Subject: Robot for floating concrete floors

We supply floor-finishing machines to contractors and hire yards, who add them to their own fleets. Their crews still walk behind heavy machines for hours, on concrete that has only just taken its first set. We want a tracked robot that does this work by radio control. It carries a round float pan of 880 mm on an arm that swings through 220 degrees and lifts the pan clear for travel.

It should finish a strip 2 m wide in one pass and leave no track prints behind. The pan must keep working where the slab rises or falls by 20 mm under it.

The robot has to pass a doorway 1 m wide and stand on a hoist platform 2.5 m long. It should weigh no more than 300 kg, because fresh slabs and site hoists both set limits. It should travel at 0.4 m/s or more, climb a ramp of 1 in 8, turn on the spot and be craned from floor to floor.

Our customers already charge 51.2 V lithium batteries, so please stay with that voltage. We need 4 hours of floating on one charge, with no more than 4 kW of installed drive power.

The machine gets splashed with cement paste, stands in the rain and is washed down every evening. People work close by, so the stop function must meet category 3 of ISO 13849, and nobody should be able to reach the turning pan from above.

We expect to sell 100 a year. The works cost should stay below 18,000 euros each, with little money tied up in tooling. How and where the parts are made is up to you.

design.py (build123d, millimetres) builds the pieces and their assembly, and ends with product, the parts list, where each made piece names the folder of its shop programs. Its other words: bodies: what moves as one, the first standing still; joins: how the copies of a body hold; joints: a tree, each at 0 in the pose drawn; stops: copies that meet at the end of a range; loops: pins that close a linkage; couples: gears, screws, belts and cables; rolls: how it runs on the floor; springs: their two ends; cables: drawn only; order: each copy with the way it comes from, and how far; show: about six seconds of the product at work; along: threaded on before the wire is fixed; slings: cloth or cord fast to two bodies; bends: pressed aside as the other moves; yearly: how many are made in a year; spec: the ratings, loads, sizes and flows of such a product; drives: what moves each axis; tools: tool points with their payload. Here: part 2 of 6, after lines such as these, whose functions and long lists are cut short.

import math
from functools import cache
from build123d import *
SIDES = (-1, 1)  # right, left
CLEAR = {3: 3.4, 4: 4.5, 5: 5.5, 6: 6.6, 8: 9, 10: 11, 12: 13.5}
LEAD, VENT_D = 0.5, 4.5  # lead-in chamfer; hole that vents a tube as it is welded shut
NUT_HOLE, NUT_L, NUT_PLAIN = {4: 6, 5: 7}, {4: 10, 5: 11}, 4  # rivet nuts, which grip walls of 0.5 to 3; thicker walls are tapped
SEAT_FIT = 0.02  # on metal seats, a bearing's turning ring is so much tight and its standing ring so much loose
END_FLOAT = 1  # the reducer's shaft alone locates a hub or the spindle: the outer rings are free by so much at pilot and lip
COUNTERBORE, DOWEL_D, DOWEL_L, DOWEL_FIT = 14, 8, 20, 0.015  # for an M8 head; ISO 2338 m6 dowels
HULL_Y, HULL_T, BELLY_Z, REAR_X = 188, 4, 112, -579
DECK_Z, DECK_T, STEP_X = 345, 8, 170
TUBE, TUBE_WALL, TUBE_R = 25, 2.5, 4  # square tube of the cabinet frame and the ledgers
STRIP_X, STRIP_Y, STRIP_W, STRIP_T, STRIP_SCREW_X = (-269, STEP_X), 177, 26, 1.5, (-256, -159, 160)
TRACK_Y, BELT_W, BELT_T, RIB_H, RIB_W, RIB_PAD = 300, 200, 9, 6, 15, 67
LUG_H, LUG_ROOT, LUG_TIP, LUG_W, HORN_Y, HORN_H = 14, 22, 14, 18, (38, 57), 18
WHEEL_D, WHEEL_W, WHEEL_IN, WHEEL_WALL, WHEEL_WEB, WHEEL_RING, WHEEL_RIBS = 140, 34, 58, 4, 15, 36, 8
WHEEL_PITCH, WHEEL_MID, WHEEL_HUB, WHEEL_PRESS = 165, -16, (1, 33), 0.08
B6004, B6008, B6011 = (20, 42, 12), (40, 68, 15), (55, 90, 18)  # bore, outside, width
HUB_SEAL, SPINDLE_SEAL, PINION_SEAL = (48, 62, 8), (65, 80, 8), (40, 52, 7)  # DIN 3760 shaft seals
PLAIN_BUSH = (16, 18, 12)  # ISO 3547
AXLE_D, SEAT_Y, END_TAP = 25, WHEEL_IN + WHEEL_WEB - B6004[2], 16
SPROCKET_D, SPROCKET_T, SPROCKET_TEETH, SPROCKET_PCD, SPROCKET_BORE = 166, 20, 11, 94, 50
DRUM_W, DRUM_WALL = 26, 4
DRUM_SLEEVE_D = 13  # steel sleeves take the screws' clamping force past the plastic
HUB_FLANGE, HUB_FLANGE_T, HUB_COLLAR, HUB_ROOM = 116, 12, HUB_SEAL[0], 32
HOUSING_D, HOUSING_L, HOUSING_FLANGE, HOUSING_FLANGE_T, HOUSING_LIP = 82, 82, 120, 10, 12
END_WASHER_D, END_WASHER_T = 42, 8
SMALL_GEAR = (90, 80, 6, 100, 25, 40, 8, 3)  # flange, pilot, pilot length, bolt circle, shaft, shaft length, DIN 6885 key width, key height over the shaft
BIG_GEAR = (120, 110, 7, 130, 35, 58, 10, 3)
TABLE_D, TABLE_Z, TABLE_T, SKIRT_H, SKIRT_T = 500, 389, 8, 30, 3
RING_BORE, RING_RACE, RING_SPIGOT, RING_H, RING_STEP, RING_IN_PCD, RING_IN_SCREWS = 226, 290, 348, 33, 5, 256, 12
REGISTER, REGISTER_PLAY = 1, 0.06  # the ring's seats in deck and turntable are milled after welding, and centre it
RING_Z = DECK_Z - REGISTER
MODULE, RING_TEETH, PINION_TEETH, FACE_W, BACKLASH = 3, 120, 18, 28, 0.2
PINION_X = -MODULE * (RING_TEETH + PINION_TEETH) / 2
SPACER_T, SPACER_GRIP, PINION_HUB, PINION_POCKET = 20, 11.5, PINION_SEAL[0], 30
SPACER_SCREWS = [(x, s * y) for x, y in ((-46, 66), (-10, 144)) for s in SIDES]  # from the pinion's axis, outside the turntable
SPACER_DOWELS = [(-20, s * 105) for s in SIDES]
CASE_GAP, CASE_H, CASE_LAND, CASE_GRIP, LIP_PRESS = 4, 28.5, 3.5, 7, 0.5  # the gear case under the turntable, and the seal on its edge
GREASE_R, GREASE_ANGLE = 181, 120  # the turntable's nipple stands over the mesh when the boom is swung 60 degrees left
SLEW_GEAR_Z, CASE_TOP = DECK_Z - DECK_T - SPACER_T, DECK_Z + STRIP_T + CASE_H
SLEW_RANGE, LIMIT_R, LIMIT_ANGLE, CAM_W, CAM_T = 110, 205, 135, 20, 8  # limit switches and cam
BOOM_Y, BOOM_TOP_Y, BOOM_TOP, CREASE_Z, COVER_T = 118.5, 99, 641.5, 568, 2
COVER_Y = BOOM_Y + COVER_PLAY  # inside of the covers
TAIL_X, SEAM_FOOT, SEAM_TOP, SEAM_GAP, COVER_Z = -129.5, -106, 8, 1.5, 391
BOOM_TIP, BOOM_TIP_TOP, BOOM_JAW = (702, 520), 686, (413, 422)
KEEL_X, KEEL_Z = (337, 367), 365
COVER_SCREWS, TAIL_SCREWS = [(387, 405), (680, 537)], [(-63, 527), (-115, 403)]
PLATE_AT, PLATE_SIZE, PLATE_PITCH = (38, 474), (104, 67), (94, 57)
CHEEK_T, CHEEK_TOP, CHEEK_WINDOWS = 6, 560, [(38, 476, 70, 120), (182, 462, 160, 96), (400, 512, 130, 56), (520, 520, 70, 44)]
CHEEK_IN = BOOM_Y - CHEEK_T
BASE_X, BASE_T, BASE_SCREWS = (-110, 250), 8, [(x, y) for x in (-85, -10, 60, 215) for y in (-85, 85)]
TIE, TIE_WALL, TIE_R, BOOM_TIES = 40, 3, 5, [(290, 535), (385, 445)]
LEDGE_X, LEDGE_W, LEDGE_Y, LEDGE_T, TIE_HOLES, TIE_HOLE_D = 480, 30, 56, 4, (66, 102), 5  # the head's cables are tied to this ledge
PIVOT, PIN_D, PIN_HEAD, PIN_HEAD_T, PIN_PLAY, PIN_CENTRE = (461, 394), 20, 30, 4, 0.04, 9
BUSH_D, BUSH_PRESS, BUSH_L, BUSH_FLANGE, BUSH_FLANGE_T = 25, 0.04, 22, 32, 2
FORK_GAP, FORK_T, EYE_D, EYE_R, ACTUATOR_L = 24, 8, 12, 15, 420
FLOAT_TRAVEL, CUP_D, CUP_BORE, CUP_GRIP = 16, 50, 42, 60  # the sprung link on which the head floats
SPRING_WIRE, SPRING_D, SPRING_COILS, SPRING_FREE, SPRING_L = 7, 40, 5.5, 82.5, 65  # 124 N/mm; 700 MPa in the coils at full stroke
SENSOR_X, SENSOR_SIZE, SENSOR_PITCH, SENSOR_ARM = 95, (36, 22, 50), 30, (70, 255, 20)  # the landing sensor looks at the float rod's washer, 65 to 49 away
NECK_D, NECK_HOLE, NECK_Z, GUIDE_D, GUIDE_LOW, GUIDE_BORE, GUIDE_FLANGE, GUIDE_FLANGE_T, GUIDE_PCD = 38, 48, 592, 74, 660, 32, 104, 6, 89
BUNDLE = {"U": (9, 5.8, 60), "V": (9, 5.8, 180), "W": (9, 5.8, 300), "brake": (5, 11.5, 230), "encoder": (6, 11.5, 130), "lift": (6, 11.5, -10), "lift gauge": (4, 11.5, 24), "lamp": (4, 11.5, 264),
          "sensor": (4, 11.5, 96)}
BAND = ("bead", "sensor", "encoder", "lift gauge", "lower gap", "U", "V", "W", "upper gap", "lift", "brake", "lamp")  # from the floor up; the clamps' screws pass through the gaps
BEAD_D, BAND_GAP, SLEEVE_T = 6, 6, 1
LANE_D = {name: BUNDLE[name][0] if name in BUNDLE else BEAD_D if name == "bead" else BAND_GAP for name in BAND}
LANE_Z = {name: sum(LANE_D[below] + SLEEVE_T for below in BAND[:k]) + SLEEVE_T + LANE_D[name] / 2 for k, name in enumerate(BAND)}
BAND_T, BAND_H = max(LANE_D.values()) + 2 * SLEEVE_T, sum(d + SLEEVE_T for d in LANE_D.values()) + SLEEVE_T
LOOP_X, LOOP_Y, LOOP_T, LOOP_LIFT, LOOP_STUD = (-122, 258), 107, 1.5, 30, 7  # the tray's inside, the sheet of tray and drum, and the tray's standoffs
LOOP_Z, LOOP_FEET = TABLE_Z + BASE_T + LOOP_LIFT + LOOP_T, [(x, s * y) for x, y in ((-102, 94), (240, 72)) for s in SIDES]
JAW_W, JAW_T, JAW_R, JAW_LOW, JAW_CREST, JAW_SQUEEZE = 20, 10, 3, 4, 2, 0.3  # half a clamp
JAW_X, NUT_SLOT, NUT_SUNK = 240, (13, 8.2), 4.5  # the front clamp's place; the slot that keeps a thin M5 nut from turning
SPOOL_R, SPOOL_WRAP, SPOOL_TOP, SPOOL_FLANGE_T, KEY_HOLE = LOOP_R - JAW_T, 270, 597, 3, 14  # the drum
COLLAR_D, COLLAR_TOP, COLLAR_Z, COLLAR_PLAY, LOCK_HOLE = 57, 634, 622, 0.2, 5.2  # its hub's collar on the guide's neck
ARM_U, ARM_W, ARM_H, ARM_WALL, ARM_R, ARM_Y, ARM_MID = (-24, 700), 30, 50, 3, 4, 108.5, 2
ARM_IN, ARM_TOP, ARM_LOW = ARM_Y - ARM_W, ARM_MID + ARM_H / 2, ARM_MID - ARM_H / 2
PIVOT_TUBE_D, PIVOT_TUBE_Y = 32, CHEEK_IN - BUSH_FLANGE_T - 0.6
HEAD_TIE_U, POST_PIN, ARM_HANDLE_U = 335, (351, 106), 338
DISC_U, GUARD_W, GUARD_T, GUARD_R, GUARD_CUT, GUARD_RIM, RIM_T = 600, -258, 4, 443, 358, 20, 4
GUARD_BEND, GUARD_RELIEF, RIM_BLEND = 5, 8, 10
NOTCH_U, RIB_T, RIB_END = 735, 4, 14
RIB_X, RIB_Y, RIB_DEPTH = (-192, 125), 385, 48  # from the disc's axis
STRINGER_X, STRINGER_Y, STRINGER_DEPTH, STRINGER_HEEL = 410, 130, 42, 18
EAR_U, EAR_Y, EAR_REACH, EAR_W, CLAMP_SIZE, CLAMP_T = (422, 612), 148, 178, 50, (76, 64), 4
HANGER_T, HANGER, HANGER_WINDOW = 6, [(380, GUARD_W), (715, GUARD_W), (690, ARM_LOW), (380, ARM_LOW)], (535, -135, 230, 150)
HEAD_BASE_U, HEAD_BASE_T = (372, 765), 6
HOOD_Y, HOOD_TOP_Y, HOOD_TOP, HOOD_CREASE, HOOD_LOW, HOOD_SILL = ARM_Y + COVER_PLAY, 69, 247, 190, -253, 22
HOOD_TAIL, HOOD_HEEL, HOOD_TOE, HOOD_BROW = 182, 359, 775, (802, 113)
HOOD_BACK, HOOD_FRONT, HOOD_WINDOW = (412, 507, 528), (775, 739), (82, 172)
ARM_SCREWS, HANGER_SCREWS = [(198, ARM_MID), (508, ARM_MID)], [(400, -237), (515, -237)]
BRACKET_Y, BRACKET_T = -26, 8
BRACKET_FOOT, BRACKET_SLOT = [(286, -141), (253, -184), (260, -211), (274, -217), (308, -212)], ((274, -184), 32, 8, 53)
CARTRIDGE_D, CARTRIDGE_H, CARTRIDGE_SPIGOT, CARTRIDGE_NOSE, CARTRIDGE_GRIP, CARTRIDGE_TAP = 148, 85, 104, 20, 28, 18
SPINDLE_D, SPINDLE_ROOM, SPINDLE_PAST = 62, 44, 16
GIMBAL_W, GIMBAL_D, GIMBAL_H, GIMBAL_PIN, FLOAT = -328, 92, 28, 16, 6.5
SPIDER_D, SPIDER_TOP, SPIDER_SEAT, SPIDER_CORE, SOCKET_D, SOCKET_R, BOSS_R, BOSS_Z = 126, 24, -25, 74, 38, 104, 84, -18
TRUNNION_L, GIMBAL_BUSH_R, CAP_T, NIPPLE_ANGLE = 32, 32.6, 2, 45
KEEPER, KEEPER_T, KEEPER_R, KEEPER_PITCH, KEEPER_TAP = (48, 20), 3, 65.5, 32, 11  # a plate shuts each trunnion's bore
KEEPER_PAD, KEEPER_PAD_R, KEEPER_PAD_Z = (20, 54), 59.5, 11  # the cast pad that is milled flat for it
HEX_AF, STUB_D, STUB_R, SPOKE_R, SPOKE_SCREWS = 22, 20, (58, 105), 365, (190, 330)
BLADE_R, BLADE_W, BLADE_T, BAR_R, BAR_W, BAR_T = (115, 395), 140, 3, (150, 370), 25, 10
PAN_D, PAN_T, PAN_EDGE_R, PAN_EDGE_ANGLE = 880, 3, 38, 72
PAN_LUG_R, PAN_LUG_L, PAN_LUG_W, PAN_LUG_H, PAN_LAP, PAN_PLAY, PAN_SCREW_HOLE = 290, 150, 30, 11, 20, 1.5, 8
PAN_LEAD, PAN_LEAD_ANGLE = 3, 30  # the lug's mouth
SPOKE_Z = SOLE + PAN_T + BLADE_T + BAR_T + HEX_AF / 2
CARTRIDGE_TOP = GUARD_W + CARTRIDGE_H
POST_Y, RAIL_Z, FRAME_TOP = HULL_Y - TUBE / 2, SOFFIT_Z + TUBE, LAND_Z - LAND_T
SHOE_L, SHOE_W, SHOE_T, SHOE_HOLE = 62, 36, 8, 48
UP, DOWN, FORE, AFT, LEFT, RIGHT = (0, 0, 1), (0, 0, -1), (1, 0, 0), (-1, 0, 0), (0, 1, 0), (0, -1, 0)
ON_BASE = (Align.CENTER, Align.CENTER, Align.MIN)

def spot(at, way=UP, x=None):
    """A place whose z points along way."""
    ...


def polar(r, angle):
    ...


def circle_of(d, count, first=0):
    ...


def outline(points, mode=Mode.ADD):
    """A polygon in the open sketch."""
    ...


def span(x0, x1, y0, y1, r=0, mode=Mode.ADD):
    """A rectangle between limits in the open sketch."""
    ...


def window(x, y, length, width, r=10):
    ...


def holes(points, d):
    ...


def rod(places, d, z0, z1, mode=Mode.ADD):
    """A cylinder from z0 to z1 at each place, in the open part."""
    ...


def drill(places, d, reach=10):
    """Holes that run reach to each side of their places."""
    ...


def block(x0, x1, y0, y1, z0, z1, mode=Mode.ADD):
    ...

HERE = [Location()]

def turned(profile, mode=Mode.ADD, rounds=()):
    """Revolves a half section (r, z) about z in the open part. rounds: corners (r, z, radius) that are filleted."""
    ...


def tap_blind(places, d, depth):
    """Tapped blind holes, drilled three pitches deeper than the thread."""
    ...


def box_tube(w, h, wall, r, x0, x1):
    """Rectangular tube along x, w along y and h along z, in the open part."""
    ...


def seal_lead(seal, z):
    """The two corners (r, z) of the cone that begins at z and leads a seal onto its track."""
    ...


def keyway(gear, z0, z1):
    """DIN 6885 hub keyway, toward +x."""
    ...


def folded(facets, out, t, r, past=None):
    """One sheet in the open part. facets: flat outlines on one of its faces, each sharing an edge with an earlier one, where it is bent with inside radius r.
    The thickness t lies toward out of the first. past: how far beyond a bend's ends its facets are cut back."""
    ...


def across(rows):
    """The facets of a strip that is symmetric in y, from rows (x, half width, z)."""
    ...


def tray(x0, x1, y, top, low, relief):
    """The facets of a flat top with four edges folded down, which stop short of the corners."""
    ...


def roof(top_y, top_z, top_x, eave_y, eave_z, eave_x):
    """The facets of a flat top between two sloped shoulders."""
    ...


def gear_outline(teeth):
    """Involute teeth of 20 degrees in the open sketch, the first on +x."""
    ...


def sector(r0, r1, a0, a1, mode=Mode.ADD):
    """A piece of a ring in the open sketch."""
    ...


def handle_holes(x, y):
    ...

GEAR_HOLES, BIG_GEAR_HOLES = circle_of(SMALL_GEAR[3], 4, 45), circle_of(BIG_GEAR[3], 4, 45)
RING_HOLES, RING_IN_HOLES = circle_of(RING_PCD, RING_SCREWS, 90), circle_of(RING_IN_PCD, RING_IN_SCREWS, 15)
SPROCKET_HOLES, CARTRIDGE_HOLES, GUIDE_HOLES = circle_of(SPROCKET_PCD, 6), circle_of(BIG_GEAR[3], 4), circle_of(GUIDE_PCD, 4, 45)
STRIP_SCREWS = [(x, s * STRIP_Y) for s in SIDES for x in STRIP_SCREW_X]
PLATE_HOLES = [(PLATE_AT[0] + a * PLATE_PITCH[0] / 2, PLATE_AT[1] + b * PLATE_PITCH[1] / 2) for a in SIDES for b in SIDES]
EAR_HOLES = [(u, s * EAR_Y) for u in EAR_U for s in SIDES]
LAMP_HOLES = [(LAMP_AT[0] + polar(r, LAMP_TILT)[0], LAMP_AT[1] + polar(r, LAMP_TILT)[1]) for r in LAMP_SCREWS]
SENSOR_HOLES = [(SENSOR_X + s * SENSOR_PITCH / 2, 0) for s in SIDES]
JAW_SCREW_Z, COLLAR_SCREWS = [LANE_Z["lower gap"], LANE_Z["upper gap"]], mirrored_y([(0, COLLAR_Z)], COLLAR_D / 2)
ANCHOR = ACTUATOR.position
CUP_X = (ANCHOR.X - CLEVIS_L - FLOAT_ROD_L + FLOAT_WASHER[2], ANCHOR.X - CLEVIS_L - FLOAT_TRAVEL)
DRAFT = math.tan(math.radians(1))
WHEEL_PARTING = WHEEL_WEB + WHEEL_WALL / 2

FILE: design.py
def wheel_moulding():
    """A rim on a ribbed web, round a hub whose outer face is closed. The bearings' seats have draft and stock."""
    seat, hub, rim, top = B6004[1] / 2 - 0.3, B6004[1] / 2 + WHEEL_WALL, WHEEL_D / 2, WHEEL_WEB + WHEEL_WALL
    (back, face), cap, lean = WHEEL_HUB, WHEEL_HUB[1] - WHEEL_WALL, WHEEL_W / 2 * DRAFT
    half = lambda z: 1.5 + (z - WHEEL_PARTING) * DRAFT
    with BuildPart() as wheel:
        turned([(seat - 2.7, WHEEL_PARTING), (seat - 2.6, WHEEL_WEB), (seat - lean, WHEEL_WEB), (seat, back), (hub - lean, back), (hub + lean, cap), (WHEEL_RING - WHEEL_WALL - lean, cap),
                (WHEEL_RING - WHEEL_WALL, WHEEL_WEB), (rim - WHEEL_WALL, WHEEL_WEB), (rim - WHEEL_WALL + lean, 0), (rim - lean, 0, 0.8), (rim, WHEEL_PARTING), (rim - lean, WHEEL_W, 0.8),
                (rim - WHEEL_WALL + lean, WHEEL_W), (rim - WHEEL_WALL, top), (WHEEL_RING, top), (WHEEL_RING - lean, face, 1), (seat, face), (seat - lean, top), (seat - 2.6, top)],
               rounds=[(rim - WHEEL_WALL, WHEEL_WEB, 1), (rim - WHEEL_WALL, top, 1), (WHEEL_RING, top, 1), (hub, cap, 1), (WHEEL_RING - WHEEL_WALL, cap, 1)])
        for r0, r1, flank in ((hub - 2, WHEEL_RING - 2, [(half(3), 3), (half(cap + 1), cap + 1)]), (WHEEL_RING - 2, rim - 2, [(half(3), 3), (1.5, WHEEL_PARTING), (half(3), WHEEL_W - 3)])):
            with BuildSketch(Plane.YZ.offset(r0)):
                outline(flank + [(-y, z) for y, z in flank[::-1]])
            rib = extrude(amount=r1 - r0, mode=Mode.PRIVATE)
            with PolarLocations(0, WHEEL_RIBS):
                add(rib)
    return wheel.part


WHEEL_BORE = (B6004[1] - WHEEL_PRESS) / 2
WHEEL_SEATS = [[(0, floor), (WHEEL_BORE, floor), (WHEEL_BORE, mouth - s * LEAD), (WHEEL_BORE + LEAD, mouth), (0, mouth)] for s, mouth in zip(SIDES, WHEEL_HUB)
               for floor in [WHEEL_PARTING + s * WHEEL_WALL / 2]]


@cache
def make_wheel():
    """A bearing is pressed in from each side against the web, and the axle's screw shuts the web in between them."""
    with BuildPart() as wheel:
        add(wheel_moulding())
        for seat in WHEEL_SEATS:
            turned(seat, Mode.SUBTRACT)
    return wheel.part


@cache
def make_drum():
    """Carries the belt beside the sprocket."""
    bore, rim, lean = SPROCKET_BORE / 2 + 0.2, SPROCKET_D / 2, DRUM_W * DRAFT
    with BuildPart() as drum:
        turned([(bore, 0), (rim, 0), (rim - lean, DRUM_W, 0.8), (rim - DRUM_WALL + lean, DRUM_W), (rim - DRUM_WALL, DRUM_WALL), (bore + 0.1, DRUM_WALL)], rounds=[(rim - DRUM_WALL, DRUM_WALL, 1.2)])
        with Locations(*SPROCKET_HOLES):
            Cone(DRUM_SLEEVE_D / 2 + 0.1, DRUM_SLEEVE_D / 2 + 0.2, DRUM_WALL, align=ON_BASE, mode=Mode.SUBTRACT)
    return drum.part


@cache
def make_sprocket():
    rim = SPROCKET_D / 2
    with BuildPart() as sprocket:
        with BuildSketch():
            Circle(rim)
            with PolarLocations(0, SPROCKET_TEETH):
                outline([(rim - LUG_H - 2, -LUG_TIP / 2 - 2), (rim + 1, -LUG_ROOT / 2 - 3), (rim + 1, LUG_ROOT / 2 + 3), (rim - LUG_H - 2, LUG_TIP / 2 + 2)], Mode.SUBTRACT)
            fillet(vertices().filter_by(lambda v: abs(v.Y) > 0.01), 3)
            holes([(0, 0)], SPROCKET_BORE + 0.3)
            holes(SPROCKET_HOLES, CLEAR[8])
        extrude(amount=SPROCKET_T)
    return sprocket.part


# The final drive's pieces are measured outward from the hull's side.
PILOT_PROUD = SMALL_GEAR[2] - HULL_T
OUTER_SEAT = HOUSING_L - HOUSING_LIP
HUB_SET = (PILOT_PROUD + END_FLOAT, OUTER_SEAT - END_FLOAT)  # the two bearings and their spacer
SPROCKET_IN = TRACK_Y - HULL_Y - SPROCKET_T / 2
HUB_FACE, HUB_END = SPROCKET_IN - DRUM_WALL, SPROCKET_IN + SPROCKET_T + DRUM_WALL
HUB_KEYED = (PILOT_PROUD + 1, PILOT_PROUD + SMALL_GEAR[5] + 5)
HUB_JOURNAL, HOUSING_BORE = (B6008[0] + SEAT_FIT) / 2, (B6008[1] + SEAT_FIT) / 2
DRIVE_HOUSING = [(HOUSING_BORE, PILOT_PROUD + 0.2, LEAD), (SMALL_GEAR[1] / 2 + 0.03, PILOT_PROUD + 0.2), (SMALL_GEAR[1] / 2 + 0.03, 0, LEAD), (HOUSING_FLANGE / 2, 0, LEAD),
                 (HOUSING_FLANGE / 2, HOUSING_FLANGE_T, LEAD), (HOUSING_D / 2, HOUSING_FLANGE_T), (HOUSING_D / 2, HOUSING_L, 1), (HUB_SEAL[1] / 2, HOUSING_L, LEAD), (HUB_SEAL[1] / 2, OUTER_SEAT),
                 (HOUSING_BORE, OUTER_SEAT)]
SPROCKET_HUB = [(SMALL_GEAR[4] / 2, HUB_KEYED[0], LEAD), (HUB_JOURNAL, HUB_KEYED[0], LEAD), (HUB_JOURNAL, HUB_SET[1]), *seal_lead(HUB_SEAL, HUB_SET[1]), (HUB_COLLAR / 2, HUB_FACE - HUB_FLANGE_T, 2),
                (HUB_FLANGE / 2, HUB_FACE - HUB_FLANGE_T, LEAD), (HUB_FLANGE / 2, HUB_FACE, LEAD), (SPROCKET_BORE / 2, HUB_FACE), (SPROCKET_BORE / 2, HUB_END - 0.3, 1),
                (HUB_ROOM / 2, HUB_END - 0.3), (HUB_ROOM / 2, HUB_KEYED[1]), (SMALL_GEAR[4] / 2, HUB_KEYED[1])]
HUB_SPACER = (B6008[0] + 7, B6008[0] + 0.2, HUB_SET[1] - HUB_SET[0] - 2 * B6008[2])  # outside, bore, length


def sleeve_section(outside, bore, length):
    return [(bore / 2, 0), (outside / 2, 0, LEAD), (outside / 2, length, LEAD), (bore / 2, length)]


@cache
def make_drive_housing():
    with BuildPart() as housing:
        turned(DRIVE_HOUSING)
        rod([Pos(*at) for at in GEAR_HOLES], CLEAR[8], 0, HOUSING_FLANGE_T, Mode.SUBTRACT)
    return housing.part


@cache
def make_hub_spacer():
    """Stands between the inner rings."""
    with BuildPart() as spacer:
        turned(sleeve_section(*HUB_SPACER))
    return spacer.part


@cache
def make_sprocket_hub():
    """The seal's track is induction hardened and plunge ground."""
    with BuildPart() as hub:
        turned(SPROCKET_HUB)
        keyway(SMALL_GEAR, *HUB_KEYED)
        rod([Pos(*at) for at in SPROCKET_HOLES], 8, HUB_FACE - HUB_FLANGE_T, HUB_FACE, Mode.SUBTRACT)
        rod([Pos(*at) for at in GEAR_HOLES], CLEAR[8], HUB_FACE - HUB_FLANGE_T, HUB_FACE, Mode.SUBTRACT)  # the key reaches the housing's screws through these
    return hub.part


@cache
def make_end_washer():
    with BuildPart() as washer:
        with BuildSketch():
            Circle(END_WASHER_D / 2)
            holes([(0, 0)], CLEAR[10])
        extrude(amount=END_WASHER_T)
    return washer.part


# ======== Slew ========

@cache
def make_reducer_spacer():
    """Hangs the slew drive under the deck. Its screws are reached from above; its bore and two dowels fix the centres of the mesh."""
    half = [(55, 55), (4, 156), (-24, 156), (-58, 74)]
    with BuildPart() as spacer:
        with BuildSketch():
            outline(half + [(x, -y) for x, y in half[::-1]])
            fillet(vertices(), 10)
            holes(SPACER_SCREWS, 8)
            holes(SPACER_DOWELS, DOWEL_D)
            holes([(0, 0)], SMALL_GEAR[1])
        extrude(amount=SPACER_T)
        with Locations(*[(x, y, SPACER_T) for x, y in GEAR_HOLES]):
            CounterBoreHole(CLEAR[8] / 2, COUNTERBORE / 2, SPACER_T - SPACER_GRIP)
    return spacer.part


# The pinion is measured from the reducer's flange.
PINION_KEYED = (SMALL_GEAR[2] + 1, SMALL_GEAR[2] + SMALL_GEAR[5] + 2)
PINION_FACE = (RING_Z + RING_STEP - SLEW_GEAR_Z, RING_Z + RING_STEP + FACE_W - SLEW_GEAR_Z)
PINION_TIP = MODULE * (PINION_TEETH + 2) / 2
PINION = [(SMALL_GEAR[4] / 2, PINION_KEYED[0], LEAD), *seal_lead(PINION_SEAL, PINION_KEYED[0]), (PINION_HUB / 2, PINION_FACE[0]), (PINION_TIP, PINION_FACE[0], 1), (PINION_TIP, PINION_FACE[1], 1),
          (PINION_POCKET / 2, PINION_FACE[1], LEAD), (PINION_POCKET / 2, PINION_KEYED[1]), (SMALL_GEAR[4] / 2, PINION_KEYED[1])]


@cache
def make_pinion():
    """Its teeth and the seal's track are induction hardened."""
    with BuildPart() as pinion:
        turned(PINION)
        with BuildSketch(Plane.XY.offset(PINION_FACE[0])) as gaps:
            Circle(PINION_TIP + 1)
            with BuildSketch(mode=Mode.SUBTRACT):
                gear_outline(PINION_TEETH)
        extrude(gaps.sketch, amount=FACE_W, mode=Mode.SUBTRACT)
        keyway(SMALL_GEAR, *PINION_KEYED)
    return pinion.part


RING_TIP = MODULE * (RING_TEETH + 2) / 2
CASE_ANGLE = math.degrees(math.acos((RING_TIP - PINION_TIP) / PINION_X))  # where the case's straight sides leave the ring


def round_gears(gap, mode=Mode.ADD):
    """A pear shape in the open sketch, gap outside the teeth of ring and pinion."""
    ring_arc = [Vector(polar(RING_TIP + gap, a)) for a in (-CASE_ANGLE, 0, CASE_ANGLE)]
    pinion_arc = [Vector(PINION_X, 0) + Vector(polar(PINION_TIP + gap, a)) for a in (CASE_ANGLE, 180, -CASE_ANGLE)]
    add(Face(Wire([Edge.make_three_point_arc(*ring_arc), Edge.make_line(ring_arc[2], pinion_arc[0]), Edge.make_three_point_arc(*pinion_arc), Edge.make_line(pinion_arc[2], ring_arc[0])])), mode=mode)


@cache
def make_gear_floor():
    """Shuts the gear case from below, also where it overhangs the deck. Its two strips cover the joints between deck and side panels."""
    with BuildPart() as floor:
        with BuildSketch():
            round_gears(CASE_GAP + STRIP_T + CASE_LAND)
            for s in SIDES:
                span(*STRIP_X, s * STRIP_Y - STRIP_W / 2, s * STRIP_Y + STRIP_W / 2, 2)
            holes([(0, 0)], RING_RACE + 2)
            holes([(PINION_X, 0)], PINION_SEAL[1] + 2)
            holes(STRIP_SCREWS, CLEAR[5])
        extrude(amount=STRIP_T)
    return floor.part


@cache
def make_gear_wall():
    """Keeps the grease round the teeth, and grit and fingers out."""
    with BuildPart() as wall:
        with BuildSketch():
            round_gears(CASE_GAP + STRIP_T)
            round_gears(CASE_GAP, Mode.SUBTRACT)
        extrude(amount=CASE_H)
    return wall.part


TABLE_SEAT = (RING_RACE / 2 - 2, (RING_SPIGOT + REGISTER_PLAY) / 2)


@cache
def make_turntable():
    with BuildPart() as table:
        with BuildSketch():
            Circle(TABLE_D / 2)
            holes(RING_HOLES, CLEAR[8])
            holes(BASE_SCREWS, 8)
            holes([polar(GREASE_R, GREASE_ANGLE)], 6)
        extrude(amount=TABLE_T)
        turned([(TABLE_SEAT[0], 0), (TABLE_SEAT[1], 0), (TABLE_SEAT[1], REGISTER), (TABLE_SEAT[0], REGISTER)], Mode.SUBTRACT)
    return table.part


@cache
def make_skirt():
    with BuildPart() as skirt:
        with BuildSketch():
            Circle(TABLE_D / 2)
            Circle(TABLE_D / 2 - SKIRT_T, mode=Mode.SUBTRACT)
        extrude(amount=SKIRT_H)
    return skirt.part


@cache
def make_limit_cam():
    with BuildPart() as cam:
        with BuildSketch():
            sector(LIMIT_R - CAM_W / 2, LIMIT_R + CAM_W / 2, SLEW_RANGE - LIMIT_ANGLE, LIMIT_ANGLE - SLEW_RANGE)
        extrude(amount=CAM_T)
    return cam.part


# ======== Boom ========

def seam(z, side):
    """Where the slanted seam between the two covers lies at that height."""
    return SEAM_FOOT + (SEAM_TOP - SEAM_FOOT) * (z - COVER_Z) / (BOOM_TOP - COVER_Z) + side * SEAM_GAP / 2


@cache
def make_boom_cheek():
    eye, rise = PIVOT[1] - KEEL_Z, (BOOM_TIP[1] - BOOM_JAW[1]) / (BOOM_TIP[0] - BOOM_JAW[0])
    jaw = lambda x: (x, BOOM_JAW[1] + 2 + rise * (x - BOOM_JAW[0]))
    with BuildPart() as cheek:
        with BuildSketch():
            outline([(TAIL_X + 3, TABLE_Z), (KEEL_X[0], TABLE_Z), (KEEL_X[1], KEEL_Z), (PIVOT[0], KEEL_Z), jaw(PIVOT[0]), jaw(BOOM_TIP[0] - 5), (BOOM_TIP[0] - 5, CHEEK_TOP), (TAIL_X + 3, CHEEK_TOP)])
            with Locations(PIVOT):
                Circle(eye)
            for each in CHEEK_WINDOWS:
                window(*each)
            holes([PIVOT], PIN_D)
            holes(COVER_SCREWS + TAIL_SCREWS, 5)
            holes(PLATE_HOLES, 3)
        extrude(amount=CHEEK_T)
    return cheek.part


@cache
def make_boom_base():
    with BuildPart() as base:
        with BuildSketch():
            span(*BASE_X, -CHEEK_IN, CHEEK_IN)
            window(-10, 0, 150, 120)
            window(165, 0, 130, 120)  # clears two screws of the slewing ring
            holes(BASE_SCREWS, CLEAR[8])
            holes(LOOP_FEET, 5)
        extrude(amount=BASE_T)
    return base.part


@cache
def make_boom_tie():
    """The holes in its top take a cable tie."""
    with BuildPart() as tie:
        box_tube(TIE, TIE, TIE_WALL, TIE_R, -CHEEK_IN, CHEEK_IN)
        drill([Pos(y, 0, TIE / 2) for y in TIE_HOLES], TIE_HOLE_D)
        drill([Pos(0, 0, -TIE / 2)], VENT_D)
    return tie.part


@cache
def make_anchor_lug():
    """Two hold the float guide between them; they lie in the angle of the tie's top and back."""
    (x, z), front, back = BOOM_TIES[0], CUP_X[1] - 3, CUP_X[1] - 3 - CUP_GRIP
    with BuildPart() as lug:
        with BuildSketch():
            outline([(x + TIE / 2, z + TIE / 2), (x - TIE / 2, z + TIE / 2), (x - TIE / 2, z - TIE / 2), (back, ANCHOR.Z - 10), (back, ANCHOR.Z + 10), (front, ANCHOR.Z + 10)])
        extrude(amount=FORK_T)
    return lug.part


CUP_L = round(CUP_X[1] - CUP_X[0])
FLOAT_GUIDE = [(CUP_BORE / 2, 0, LEAD), (CUP_D / 2, 0, LEAD), (CUP_D / 2, CUP_L, LEAD), (PLAIN_BUSH[1] / 2, CUP_L), (PLAIN_BUSH[1] / 2, SPRING_L), (CUP_BORE / 2, SPRING_L)]


@cache
def make_float_guide():
    """The actuator pulls on the spring in this cup. With the head lifted the rod's washer lies on its rim; with all weight on the pan the clevis meets its other end."""
    with BuildPart() as guide:
        turned(FLOAT_GUIDE)
    return guide.part


@cache
def make_float_spring():
    with BuildPart() as spring:
        rod(HERE, SPRING_D, 0, SPRING_L)
        drill(HERE, SPRING_D - 2 * SPRING_WIRE, SPRING_L)
    return spring.part


@cache
def make_sensor_bracket():
    """Reaches back from the left anchor lug."""
    with BuildPart() as bracket:
        with BuildSketch():
            span(*SENSOR_ARM[:2], -SENSOR_ARM[2] / 2, SENSOR_ARM[2] / 2, 3)
            holes(SENSOR_HOLES, CLEAR[5])
        extrude(amount=BRACKET_T)
    return bracket.part


@cache
def make_loop_tray():
    """Turns with the boom. The band slides on its floor, which is z = 0, and its walls keep it off the cheeks' windows; it is open at the front."""
    floor, right, _, left, rear = ([(x, y, -z) for x, y, z in facet] for facet in tray(*LOOP_X, LOOP_Y, 0, -BAND_H, LOOP_T))
    with BuildPart() as sheet:
        folded([floor, right, left, rear], DOWN, LOOP_T, LOOP_T)
        drill([Pos(*at) for at in LOOP_FEET], CLEAR[5], 4)
        drill([place for z in JAW_SCREW_Z for place in (spot((LOOP_X[0], 0, z), AFT), spot((JAW_X, LOOP_Y, z), LEFT))], CLEAR[5], 4)
    return sheet.part


KEY_ANGLE = 180 - math.degrees(math.asin(JAW_W / 2 / SPOOL_R))


@cache
def make_loop_drum():
    """Stands still. The cables come down inside it, and out through its open quarter to the clamp on its straight end; the key reaches the clamp's screws through the far side."""
    with BuildPart() as drum:
        with BuildSketch(Plane.XY.offset(LOOP_Z + JAW_LOW)):
            sector(SPOOL_R - LOOP_T, SPOOL_R, -SPOOL_WRAP, 0)
            span(SPOOL_R - LOOP_T, SPOOL_R, 0, JAW_W)
        extrude(amount=SPOOL_TOP - LOOP_Z - JAW_LOW)
        drill([spot((SPOOL_R, JAW_W / 2, LOOP_Z + z), FORE) for z in JAW_SCREW_Z], CLEAR[5])
        drill([Rot(0, 0, KEY_ANGLE) * spot((SPOOL_R, 0, LOOP_Z + z), FORE) for z in JAW_SCREW_Z], KEY_HOLE)
    return drum.part


LOOP_HUB = [((NECK_D + COLLAR_PLAY) / 2, SPOOL_TOP - SPOOL_FLANGE_T, LEAD), (SPOOL_R - LOOP_T, SPOOL_TOP - SPOOL_FLANGE_T, LEAD), (SPOOL_R - LOOP_T, SPOOL_TOP), (COLLAR_D / 2, SPOOL_TOP),
            (COLLAR_D / 2, COLLAR_TOP, LEAD), ((NECK_D + COLLAR_PLAY) / 2, COLLAR_TOP, 1)]


@cache
def make_loop_hub():
    """Hangs the drum on the guide's neck, which lines its bore. The tips of its two screws stand in holes of the neck, short of the bore: they clock the drum and keep it up."""
    with BuildPart() as hub:
        turned(LOOP_HUB)
        drill(COLLAR_SCREWS, 5, COLLAR_D / 4)
    return hub.part


def band_section(wall, mode=Mode.ADD):
    """The band in the open sketch: a round of that wall about each cable and the bead, and the web that joins them."""
    span(-wall, wall, LANE_Z[BAND[0]], LANE_Z[BAND[-1]], mode=mode)
    for name in ("bead", *BUNDLE):
        with Locations((0, LANE_Z[name])):
            Circle(LANE_D[name] / 2 + wall, mode=mode)


@cache
def make_loop_clamp():
    """Two grip the band, each cable in a groove of its own, until their pads close on its web; x = 0 is the band's middle. The nuts lie sunk, so that the band meets a smooth back."""
    face = SLEEVE_T - JAW_SQUEEZE
    with BuildPart() as clamp:
        block(JAW_CREST, JAW_T, -JAW_W / 2, JAW_W / 2, JAW_LOW, BAND_H + JAW_LOW)
        fillet(edges().filter_by(Axis.Z).group_by(Axis.X)[-1], JAW_R)
        for z in JAW_SCREW_Z:
            block(face, JAW_CREST, -JAW_W / 2, JAW_W / 2, z - BAND_GAP, z + BAND_GAP)
        with BuildSketch(Plane.XZ):
            band_section(face)
        extrude(amount=JAW_W / 2, both=True, mode=Mode.SUBTRACT)
        with BuildSketch(Plane.YZ.offset(JAW_T)):
            with Locations(*[(0, z) for z in JAW_SCREW_Z]):
                SlotOverall(*NUT_SLOT)
        extrude(amount=-NUT_SUNK, mode=Mode.SUBTRACT)
        drill([spot((0, 0, z), FORE) for z in JAW_SCREW_Z], CLEAR[5], JAW_T)
    return clamp.part


@cache
def make_cable_ledge():
    with BuildPart() as ledge:
        with BuildSketch():
            span(-LEDGE_W / 2, LEDGE_W / 2, LEDGE_Y, CHEEK_IN, 3)
            holes([(0, y) for y in TIE_HOLES], TIE_HOLE_D)
        extrude(amount=LEDGE_T)
    return ledge.part


@cache
def make_boom_roof():
    with BuildPart() as cover:
        folded(roof(BOOM_TOP_Y, BOOM_TOP, (seam(BOOM_TOP, 1), BOOM_TIP_TOP), COVER_Y, CREASE_Z, (seam(CREASE_Z, 1), BOOM_TIP[0])), UP, COVER_T, COVER_T)
        drill([Pos(0, 0, BOOM_TOP)], NECK_HOLE)
    return cover.part

def boom_side(plate_holes):
    with BuildPart() as side:
        with BuildSketch():
            outline([(seam(COVER_Z, 1), COVER_Z), (KEEL_X[0], COVER_Z), (KEEL_X[1], KEEL_Z), (BOOM_JAW[0], KEEL_Z), BOOM_JAW, BOOM_TIP, (BOOM_TIP[0], CREASE_Z), (seam(CREASE_Z, 1), CREASE_Z)])
            holes(COVER_SCREWS, CLEAR[5])
            if plate_holes:
                holes(plate_holes, CLEAR[3])
        extrude(amount=COVER_T)
    return side.part


@cache
def make_right_boom_side():
    return boom_side(PLATE_HOLES)


@cache
def make_left_boom_side():
    return boom_side([])


@cache
def make_tail_roof():
    with BuildPart() as cover:
        folded(roof(BOOM_TOP_Y, BOOM_TOP, (TAIL_X, seam(BOOM_TOP, -1)), COVER_Y, CREASE_Z, (TAIL_X, seam(CREASE_Z, -1))), UP, COVER_T, COVER_T)
        drill([Pos(0, 0, BOOM_TOP)], NECK_HOLE)
    return cover.part


@cache
def make_tail_side():
    with BuildPart() as side:
        with BuildSketch():
            outline([(TAIL_X, COVER_Z), (seam(COVER_Z, -1), COVER_Z), (seam(CREASE_Z, -1), CREASE_Z), (TAIL_X, CREASE_Z)])
            holes(TAIL_SCREWS, CLEAR[5])
        extrude(amount=COVER_T)
    return side.part


@cache
def make_tail_end():
    half = [(COVER_Y + 1, COVER_Z), (COVER_Y + 1, CREASE_Z), (BOOM_TOP_Y + 0.5, BOOM_TOP + 1)]
    with BuildPart() as end:
        with BuildSketch():
            outline(half + [(-y, z) for y, z in half[::-1]])
        extrude(amount=COVER_T)
    return end.part


@cache
def make_name_plate():
    with BuildPart() as plate:
        with BuildSketch():
            with Locations(PLATE_AT):
                RectangleRounded(*PLATE_SIZE, 5)
            holes(PLATE_HOLES, CLEAR[3])
        extrude(amount=COVER_T)
    return plate.part


PIN_L = 2 * BOOM_Y - 0.2
PIVOT_PIN = [(0, PIN_HEAD_T), (PIN_HEAD / 2, PIN_HEAD_T, 1), (PIN_HEAD / 2, 0), ((PIN_D - PIN_PLAY) / 2, 0), ((PIN_D - PIN_PLAY) / 2, -PIN_L, 1), (0, -PIN_L)]


@cache
def make_pivot_pin():
    with BuildPart() as pin:
        turned(PIVOT_PIN)
        tap_blind([spot((0, 0, -PIN_L), DOWN)], 8, END_TAP)
        turned([(0, -PIN_L), (PIN_CENTRE / 2, -PIN_L), (0, -PIN_L + PIN_CENTRE / 2 / math.tan(math.radians(30)))], Mode.SUBTRACT)  # centre hole
    return pin.part


# ======== Head ========

@cache
def make_arm():
    with BuildPart() as arm:
        box_tube(ARM_W, ARM_H, ARM_WALL, ARM_R, *ARM_U)
        drill([spot((0, 0, -ARM_MID), LEFT)], PIVOT_TUBE_D + 0.3, ARM_W)
        drill([spot((u, 0, 0), LEFT) for u, _ in ARM_SCREWS], NUT_HOLE[5], ARM_W)
        drill([Pos(u, 0, ARM_H / 2) for u, _ in handle_holes(ARM_HANDLE_U, 0)], NUT_HOLE[5])
    return arm.part


@cache
def make_pivot_tube():
    with BuildPart() as tube:
        with BuildSketch():
            Circle(PIVOT_TUBE_D / 2)
            Circle(BUSH_D / 2, mode=Mode.SUBTRACT)
        extrude(amount=PIVOT_TUBE_Y, both=True)
    return tube.part


@cache
def make_head_tie():
    with BuildPart() as tie:
        box_tube(TIE, TIE, TIE_WALL, TIE_R, -ARM_IN, ARM_IN)
        drill([Pos(0, 0, -TIE / 2)], VENT_D)
    return tie.part


@cache
def make_lift_post():
    foot = ARM_MID + TIE / 2
    with BuildPart() as post:
        with BuildSketch():
            outline([(HEAD_TIE_U - TIE / 2, foot), (HEAD_TIE_U + TIE / 2, foot), (POST_PIN[0] + 14, POST_PIN[1] - 3), (POST_PIN[0] - 14, POST_PIN[1] + 4)])
            with Locations(POST_PIN):
                Circle(EYE_R)
            holes([POST_PIN], EYE_D)
        extrude(amount=FORK_T)
    return post.part


@cache
def make_hanger():
    with BuildPart() as hanger:
        with BuildSketch():
            outline(HANGER)
            window(*HANGER_WINDOW, 25)
            holes(HANGER_SCREWS, 5)
        extrude(amount=HANGER_T)
    return hanger.part


@cache
def make_head_base():
    with BuildPart() as base:
        with BuildSketch():
            span(*HEAD_BASE_U, -ARM_Y, ARM_Y, 5)
            for u in EAR_U:
                span(u - EAR_W / 2, u + EAR_W / 2, -EAR_REACH, EAR_REACH, 8)
            holes([(DISC_U, 0)], CARTRIDGE_SPIGOT + 0.4)
            holes([(DISC_U + a, b) for a, b in CARTRIDGE_HOLES], CLEAR[8])
            holes(EAR_HOLES, 6)
        extrude(amount=HEAD_BASE_T)
    return base.part


@cache
def make_lamp_bracket():
    """Hangs under the head's tie, with the work lamp; its slotted foot is a fender below the lamp."""
    top, (slot, length, width, angle) = ARM_MID - TIE / 2, BRACKET_SLOT
    with BuildPart() as bracket:
        with BuildSketch():
            outline([(HEAD_TIE_U + 15, top), (HEAD_TIE_U - 15, top), (LAMP_HOLES[0][0] - 14, LAMP_HOLES[0][1] + 8), (LAMP_HOLES[0][0] - 12, LAMP_HOLES[0][1] - 14), *BRACKET_FOOT,
                     (HEAD_TIE_U + 15, BRACKET_FOOT[0][1])])
            holes(LAMP_HOLES, CLEAR[5])
            with Locations(slot):
                SlotOverall(length, width, rotation=angle, mode=Mode.SUBTRACT)
        extrude(amount=BRACKET_T)
    return bracket.part


@cache
def make_hood_side():
    with BuildPart() as side:
        with BuildSketch():
            outline([(HOOD_TAIL, ARM_LOW), (HOOD_HEEL, HOOD_LOW), (HOOD_TOE, HOOD_LOW), HOOD_BROW, (HOOD_FRONT[0], HOOD_CREASE), (HOOD_BACK[1], HOOD_CREASE), (HOOD_BACK[0], HOOD_SILL), (HOOD_TAIL, HOOD_SILL)])
            holes(ARM_SCREWS + HANGER_SCREWS, CLEAR[5])
        extrude(amount=COVER_T)
    return side.part


@cache
def make_hood_roof():
    with BuildPart() as top:
        folded(roof(HOOD_TOP_Y, HOOD_TOP, (HOOD_BACK[2], HOOD_FRONT[1]), HOOD_Y, HOOD_CREASE, (HOOD_BACK[1], HOOD_FRONT[0])), UP, COVER_T, COVER_T)
    return top.part


@cache
def make_hood_front():
    with BuildPart() as front:
        folded(across([(HOOD_TOE, HOOD_Y, HOOD_LOW), (HOOD_BROW[0], HOOD_Y, HOOD_BROW[1]), (HOOD_FRONT[0], HOOD_Y, HOOD_CREASE), (HOOD_FRONT[1], HOOD_TOP_Y, HOOD_TOP)]), FORE, COVER_T, COVER_T)
    return front.part


@cache
def make_hood_back():
    """A frame round the window through which the cables and the cooling air come in."""
    at = lambda y, w: (HOOD_BACK[0] + (HOOD_BACK[1] - HOOD_BACK[0]) * (w - HOOD_SILL) / (HOOD_CREASE - HOOD_SILL), y, w)
    half = [(HOOD_Y, HOOD_CREASE), (HOOD_Y, ARM_TOP + 2), (HOOD_WINDOW[0], ARM_TOP + 2), HOOD_WINDOW]
    frame = [at(y, w) for y, w in half] + [at(-y, w) for y, w in half[::-1]]
    with BuildPart() as back:
        folded([frame, *across([(HOOD_BACK[1], HOOD_Y, HOOD_CREASE), (HOOD_BACK[2], HOOD_TOP_Y, HOOD_TOP)])], AFT, COVER_T, COVER_T)
    return back.part


GUARD_HEEL = GUARD_CUT - DISC_U
GUARD_FLAT = GUARD_R - RIM_BLEND
RIM_ANGLE = math.degrees(math.acos((GUARD_HEEL + GUARD_RELIEF) / GUARD_FLAT))


@cache
def make_guard():
    """Measured from the disc's axis. Its rear edge is folded down; the head frame stands in its notch."""
    lip, step, far = GUARD_FLAT * math.sin(math.radians(RIM_ANGLE)) - 10, GUARD_HEEL + GUARD_RELIEF, GUARD_R + 1
    top = [(GUARD_HEEL, -lip, 0), (GUARD_HEEL, lip, 0), (step, lip, 0), (step, far, 0), (far, far, 0), (far, -far, 0), (step, -far, 0), (step, -lip, 0)]
    with BuildPart() as guard:
        folded([top, *across([(GUARD_HEEL, lip, 0), (GUARD_HEEL, lip, -GUARD_RIM)])], UP, GUARD_T, GUARD_BEND)
        with BuildSketch():
            Circle(GUARD_FLAT)
            span(-GUARD_R, NOTCH_U - DISC_U, -ARM_Y - 2, ARM_Y + 2, 5, Mode.SUBTRACT)
            holes([(u - DISC_U, y) for u, y in EAR_HOLES], CLEAR[6])
        extrude(amount=2 * GUARD_RIM, both=True, mode=Mode.INTERSECT)
    return guard.part


@cache
def make_guard_rim():
    """An edge profile that rounds the guard's top into its skirt; the weld is ground flush."""
    with BuildPart() as rim:
        with BuildSketch(Plane.XZ.rotated((0, 0, -RIM_ANGLE))):
            span(GUARD_R - RIM_T, GUARD_R, -GUARD_RIM, GUARD_T - RIM_BLEND)
            with Locations((GUARD_FLAT, GUARD_T - RIM_BLEND)):
                sector(RIM_BLEND - RIM_T, RIM_BLEND, 0, 90)
        revolve(axis=Axis.Z, revolution_arc=2 * RIM_ANGLE)
    return rim.part


@cache
def make_guard_rib():
    """Runs across under the head's base; the guard lies on its top, z = 0. With 1000 N at the guard's rim, rib or stringer bears 250 MPa at most."""
    step = EAR_REACH + 0.5
    half = [(step, -HEAD_BASE_T), (step, 0), (RIB_Y, 0), (RIB_Y, -RIB_END), (STRINGER_Y, -RIB_DEPTH)]
    with BuildPart() as rib:
        with BuildSketch():
            outline(half + [(-y, z) for y, z in half[::-1]])
        extrude(amount=RIB_T)
    return rib.part


@cache
def make_guard_stringer():
    """Starts under a front ear, straddles the front rib, where it is welded on both sides, and carries the guard's nose."""
    heel, step = EAR_U[1] - DISC_U - EAR_W / 2, EAR_U[1] - DISC_U + EAR_W / 2 + 0.5
    with BuildPart() as stringer:
        with BuildSketch():
            outline([(heel, -HEAD_BASE_T), (step, -HEAD_BASE_T), (step, 0), (STRINGER_X, 0), (STRINGER_X, -RIB_END), *[(RIB_X[1] - s * 3 * RIB_T, -STRINGER_DEPTH) for s in SIDES], (heel, -STRINGER_HEEL)])
            span(RIB_X[1] - RIB_T / 2 - 0.1, RIB_X[1] + RIB_T / 2 + 0.1, -STRINGER_DEPTH, -HEAD_BASE_T, mode=Mode.SUBTRACT)
        extrude(amount=RIB_T)
    return stringer.part


@cache
def make_guard_clamp():
    with BuildPart() as clamp:
        with BuildSketch():
            RectangleRounded(*CLAMP_SIZE, 3)
            holes([(0, 0)], CLEAR[6])
        extrude(amount=CLAMP_T)
    return clamp.part


# The disc drive's pieces are measured downward from the reducer's flange.
CARTRIDGE_END = CARTRIDGE_H + CARTRIDGE_NOSE
LOWER_SEAT, COLLAR_END = CARTRIDGE_END - HOUSING_LIP, CARTRIDGE_END + 2
SPINDLE_SET = (BIG_GEAR[2] + END_FLOAT, LOWER_SEAT - END_FLOAT)  # the two bearings and their spacer
GIMBAL_DEPTH = CARTRIDGE_TOP - GIMBAL_W
SPINDLE_KEYED = (BIG_GEAR[2] + 1, BIG_GEAR[2] + BIG_GEAR[5] + 3)
SPINDLE_JOURNAL, CARTRIDGE_BORE = (B6011[0] + SEAT_FIT) / 2, (B6011[1] + SEAT_FIT) / 2
SPINDLE_HOUSING = [(CARTRIDGE_BORE, BIG_GEAR[2] + 0.2, LEAD), (BIG_GEAR[1] / 2 + 0.03, BIG_GEAR[2] + 0.2), (BIG_GEAR[1] / 2 + 0.03, 0, LEAD), (CARTRIDGE_D / 2, 0, 1), (CARTRIDGE_D / 2, CARTRIDGE_H, 1),
                   (CARTRIDGE_SPIGOT / 2, CARTRIDGE_H), (CARTRIDGE_SPIGOT / 2, CARTRIDGE_END, 1), (SPINDLE_SEAL[1] / 2, CARTRIDGE_END, LEAD), (SPINDLE_SEAL[1] / 2, LOWER_SEAT), (CARTRIDGE_BORE, LOWER_SEAT)]
SPINDLE = [(BIG_GEAR[4] / 2, SPINDLE_KEYED[0], LEAD), (SPINDLE_JOURNAL, SPINDLE_KEYED[0], 1), (SPINDLE_JOURNAL, SPINDLE_SET[1]), *seal_lead(SPINDLE_SEAL, SPINDLE_SET[1]),
           (SPINDLE_SEAL[0] / 2, COLLAR_END, LEAD), (SPINDLE_D / 2, COLLAR_END), (SPINDLE_D / 2, GIMBAL_DEPTH + SPINDLE_PAST, 1),
           (SPINDLE_ROOM / 2, GIMBAL_DEPTH + SPINDLE_PAST, LEAD), (SPINDLE_ROOM / 2, SPINDLE_KEYED[1]), (BIG_GEAR[4] / 2, SPINDLE_KEYED[1])]
SPINDLE_SPACER = (B6011[0] + 7, B6011[0] + 0.2, SPINDLE_SET[1] - SPINDLE_SET[0] - 2 * B6011[2])


@cache
def make_spindle_housing():
    with BuildPart() as housing:
        turned(SPINDLE_HOUSING)
        rod([Pos(*at) for at in BIG_GEAR_HOLES], CLEAR[8], 0, CARTRIDGE_H, Mode.SUBTRACT)
        rod([Pos(*at) for at in BIG_GEAR_HOLES], COUNTERBORE, CARTRIDGE_GRIP, CARTRIDGE_H, Mode.SUBTRACT)
        tap_blind([Pos(*at, CARTRIDGE_H) for at in CARTRIDGE_HOLES], 8, CARTRIDGE_TAP)
    return housing.part


@cache
def make_spindle_spacer():
    """Stands between the inner rings."""
    with BuildPart() as spacer:
        turned(sleeve_section(*SPINDLE_SPACER))
    return spacer.part


@cache
def make_spindle():
    """The seal's track is induction hardened and plunge ground."""
    with BuildPart() as spindle:
        turned(SPINDLE)
        keyway(BIG_GEAR, *SPINDLE_KEYED)
        drill([spot((0, 0, GIMBAL_DEPTH), LEFT)], GIMBAL_PIN, SPINDLE_D)
    return spindle.part


# The gimbal ring's bore opens both ways from its waist, and its outside narrows, so that spindle and spider each lean by FLOAT before they bear on it.
SPIDER_BORE = GIMBAL_D + 0.4
GIMBAL_WAIST = SPINDLE_D / 2 / math.cos(math.radians(FLOAT))
GIMBAL_MOUTH = GIMBAL_WAIST + GIMBAL_H / 2 * math.tan(math.radians(FLOAT))
GIMBAL_EDGE = (SPIDER_BORE / 2 - GIMBAL_H / 2 * math.sin(math.radians(FLOAT))) / math.cos(math.radians(FLOAT))
GIMBAL_RING = [(GIMBAL_WAIST, 0), (GIMBAL_MOUTH, -GIMBAL_H / 2), (GIMBAL_EDGE, -GIMBAL_H / 2), (GIMBAL_D / 2, 0), (GIMBAL_EDGE, GIMBAL_H / 2), (GIMBAL_MOUTH, GIMBAL_H / 2)]


@cache
def make_gimbal_ring():
    with BuildPart() as ring:
        turned(GIMBAL_RING)
        drill([spot((0, 0, 0), way) for way in (FORE, LEFT)], PLAIN_BUSH[1], GIMBAL_D)
    return ring.part


QUARTERS = [Rot(0, 0, 90 * k) for k in range(4)]
SPIDER_LOW = SPOKE_Z - SOCKET_D / 2 - 1
KEEPERS, KEEPER_HOLES = [turn * spot((KEEPER_R, 0, 0), FORE) for turn in QUARTERS[::2]], circle_of(KEEPER_PITCH, 2)
NIPPLE = Rot(0, 0, NIPPLE_ANGLE) * spot((SPIDER_D / 2 - 1, 0, 0), FORE)


def spider_casting(stock):
    """The spider as cast, parted at the arms' level, with stock in the gimbal's seat and on the keepers' pads."""
    lean, low, seat = math.tan(math.radians(2)), SPIDER_LOW, SPIDER_BORE / 2 - stock
    rim = lambda r, z: (r - lean * abs(z - SPOKE_Z), z)
    bore = [(seat + (lean * 20 if stock else 0), SPIDER_TOP), (seat - (lean * 18 if stock else 0), SPIDER_SEAT + stock), (SPIDER_CORE / 2 + 0.6, SPIDER_SEAT + stock)]
    with BuildPart() as casting:
        rod([turn * spot((0, 0, SPOKE_Z), FORE) for turn in QUARTERS], SOCKET_D, SPIDER_D / 2 - 12, SOCKET_R + 5)
        turned([(0, low), rim(SOCKET_R, low), (SOCKET_R, SPOKE_Z), rim(SOCKET_R, 0), (0, 0)], Mode.INTERSECT)
        with Locations(*[turn * Pos(BOSS_R, 0, SPOKE_Z) for turn in QUARTERS]):
            Cone(13, 12, BOSS_Z - SPOKE_Z, align=ON_BASE)
        turned([(SPIDER_CORE / 2, SPOKE_Z), (SPIDER_CORE / 2 + 0.7, low), (*rim(SPIDER_D / 2, low), 2), (SPIDER_D / 2, SPOKE_Z), (*rim(SPIDER_D / 2, SPIDER_TOP), 2), *bore],
               rounds=[(*bore[1], stock)] if stock else [])
        with BuildSketch(Plane.XY.offset(SPOKE_Z)) as pads:
            with PolarLocations(KEEPER_PAD_R, 2):
                RectangleRounded(*KEEPER_PAD, 2.5)
        for end in (KEEPER_PAD_Z, low + 4):
            extrude(pads.sketch, amount=end - SPOKE_Z, taper=2)
    return casting.part


@cache
def make_spider():
    with BuildPart() as spider:
        add(spider_casting(0))
        with Locations(*KEEPERS):
            Box(KEEPER_PAD[1], 2 * KEEPER_PAD_Z, KEEPER_PAD[0], align=ON_BASE, mode=Mode.SUBTRACT)
        drill([spot((0, 0, 0), FORE)], GIMBAL_PIN, KEEPER_R)
        drill([spot((0, 0, SPOKE_Z), way) for way in (FORE, LEFT)], STUB_D, SOCKET_R + 2)
        rod([turn * Pos(BOSS_R, 0, 0) for turn in QUARTERS], 10, SPOKE_Z, BOSS_Z, Mode.SUBTRACT)
        tap_blind([pad * Pos(*at) for pad in KEEPERS for at in KEEPER_HOLES], 6, KEEPER_TAP)
        drill([NIPPLE], 6, 20)
    return spider.part


@cache
def make_trunnion_keeper():
    with BuildPart() as keeper:
        with BuildSketch():
            RectangleRounded(*KEEPER, 4)
            holes(KEEPER_HOLES, CLEAR[6])
        extrude(amount=KEEPER_T)
    return keeper.part


@cache
def make_spider_cap():
    """Shuts the gimbal's grease in from below."""
    with BuildPart() as cap:
        with BuildSketch():
            Circle(GIMBAL_D / 2)
        extrude(amount=CAP_T)
    return cap.part


SPIDER_STUB = [(0, STUB_R[0]), (STUB_D / 2 - 0.02, STUB_R[0], 1), (STUB_D / 2 - 0.02, STUB_R[1]), (0, STUB_R[1])]


@cache
def make_spider_arm():
    """Along z, from the disc's axis; two flats face y."""
    with BuildPart() as arm:
        with BuildSketch(Plane.XY.offset(STUB_R[1])):
            RegularPolygon(HEX_AF / 2, 6, major_radius=False)
        extrude(amount=SPOKE_R - STUB_R[1])
        turned(SPIDER_STUB)
        drill([spot((0, 0, r), LEFT) for r in SPOKE_SCREWS], CLEAR[8], HEX_AF)
    return arm.part


@cache
def make_blade_bar():
    with BuildPart() as bar:
        with BuildSketch():
            span(*BAR_R, -BAR_W / 2, BAR_W / 2, 3)
            holes([(r, 0) for r in SPOKE_SCREWS], 8)
        extrude(amount=BAR_T)
    return bar.part


PAN_SCREW_Y = BLADE_W / 2 - PAN_LAP / 2


@cache
def make_blade():
    with BuildPart() as blade:
        with BuildSketch():
            span(*BLADE_R, -BLADE_W / 2, BLADE_W / 2, 8)
            holes([(PAN_LUG_R, PAN_SCREW_Y)], PAN_SCREW_HOLE)  # the pan screw's tip keeps the lug from backing off
        extrude(amount=BLADE_T)
    return blade.part


PAN_FLAT = PAN_D / 2 - PAN_EDGE_R * math.sin(math.radians(PAN_EDGE_ANGLE))


@cache
def make_pan():
    """The sole lies on z = 0; the edge curves up, so that it rides over the paste."""
    with BuildPart() as pan:
        with BuildSketch(Plane.XZ):
            span(0, PAN_FLAT, 0, PAN_T)
            with Locations((PAN_FLAT, PAN_EDGE_R)):
                sector(PAN_EDGE_R - PAN_T, PAN_EDGE_R, -90, PAN_EDGE_ANGLE - 90)
        revolve(axis=Axis.Z)
    return pan.part


@cache
def make_pan_lug():
    """Its rebate takes the blade's leading edge, which drives the pan; y = 0 is that edge."""
    with BuildPart() as lug:
        block(-PAN_LUG_L / 2, PAN_LUG_L / 2, -PAN_LAP, PAN_LUG_W - PAN_LAP, 0, PAN_LUG_H)
        block(-PAN_LUG_L / 2, PAN_LUG_L / 2, -PAN_LAP, 0, 0, BLADE_T + PAN_PLAY, Mode.SUBTRACT)
        with BuildSketch(Plane.YZ):
            with Locations((-PAN_LAP, BLADE_T + PAN_PLAY)):
                outline([(0, 0), (PAN_LEAD / math.tan(math.radians(PAN_LEAD_ANGLE)), 0), (0, PAN_LEAD)])
        extrude(amount=PAN_LUG_L / 2, both=True, mode=Mode.SUBTRACT)
        drill([Pos(0, -PAN_LAP / 2, 0)], 6, PAN_LUG_H)
    return lug.part


# ======== Cabinet ========

def frame_tube(x0, x1, through=(), top=(), flank=()):
    """A tube of the cabinet frame along x, with holes for rivet nuts: through both flanks, so that it serves on either side; in its top; in one flank."""
    with BuildPart() as tube:
        box_tube(TUBE, TUBE, TUBE_WALL, TUBE_R, x0, x1)
        for places, reach in (([spot((x, 0, z), LEFT) for x, z in through], TUBE), ([Pos(x, 0, TUBE / 2) for x in top], 6), ([spot((x, TUBE / 2, 0), LEFT) for x in flank], 6)):
            if places:
                drill(places, NUT_HOLE[5], reach)
    return tube.part


POST_FOOT, POST_TOP, CROSS_Y = DECK_Z + SHOE_T, FRAME_TOP - TUBE, HULL_Y - TUBE
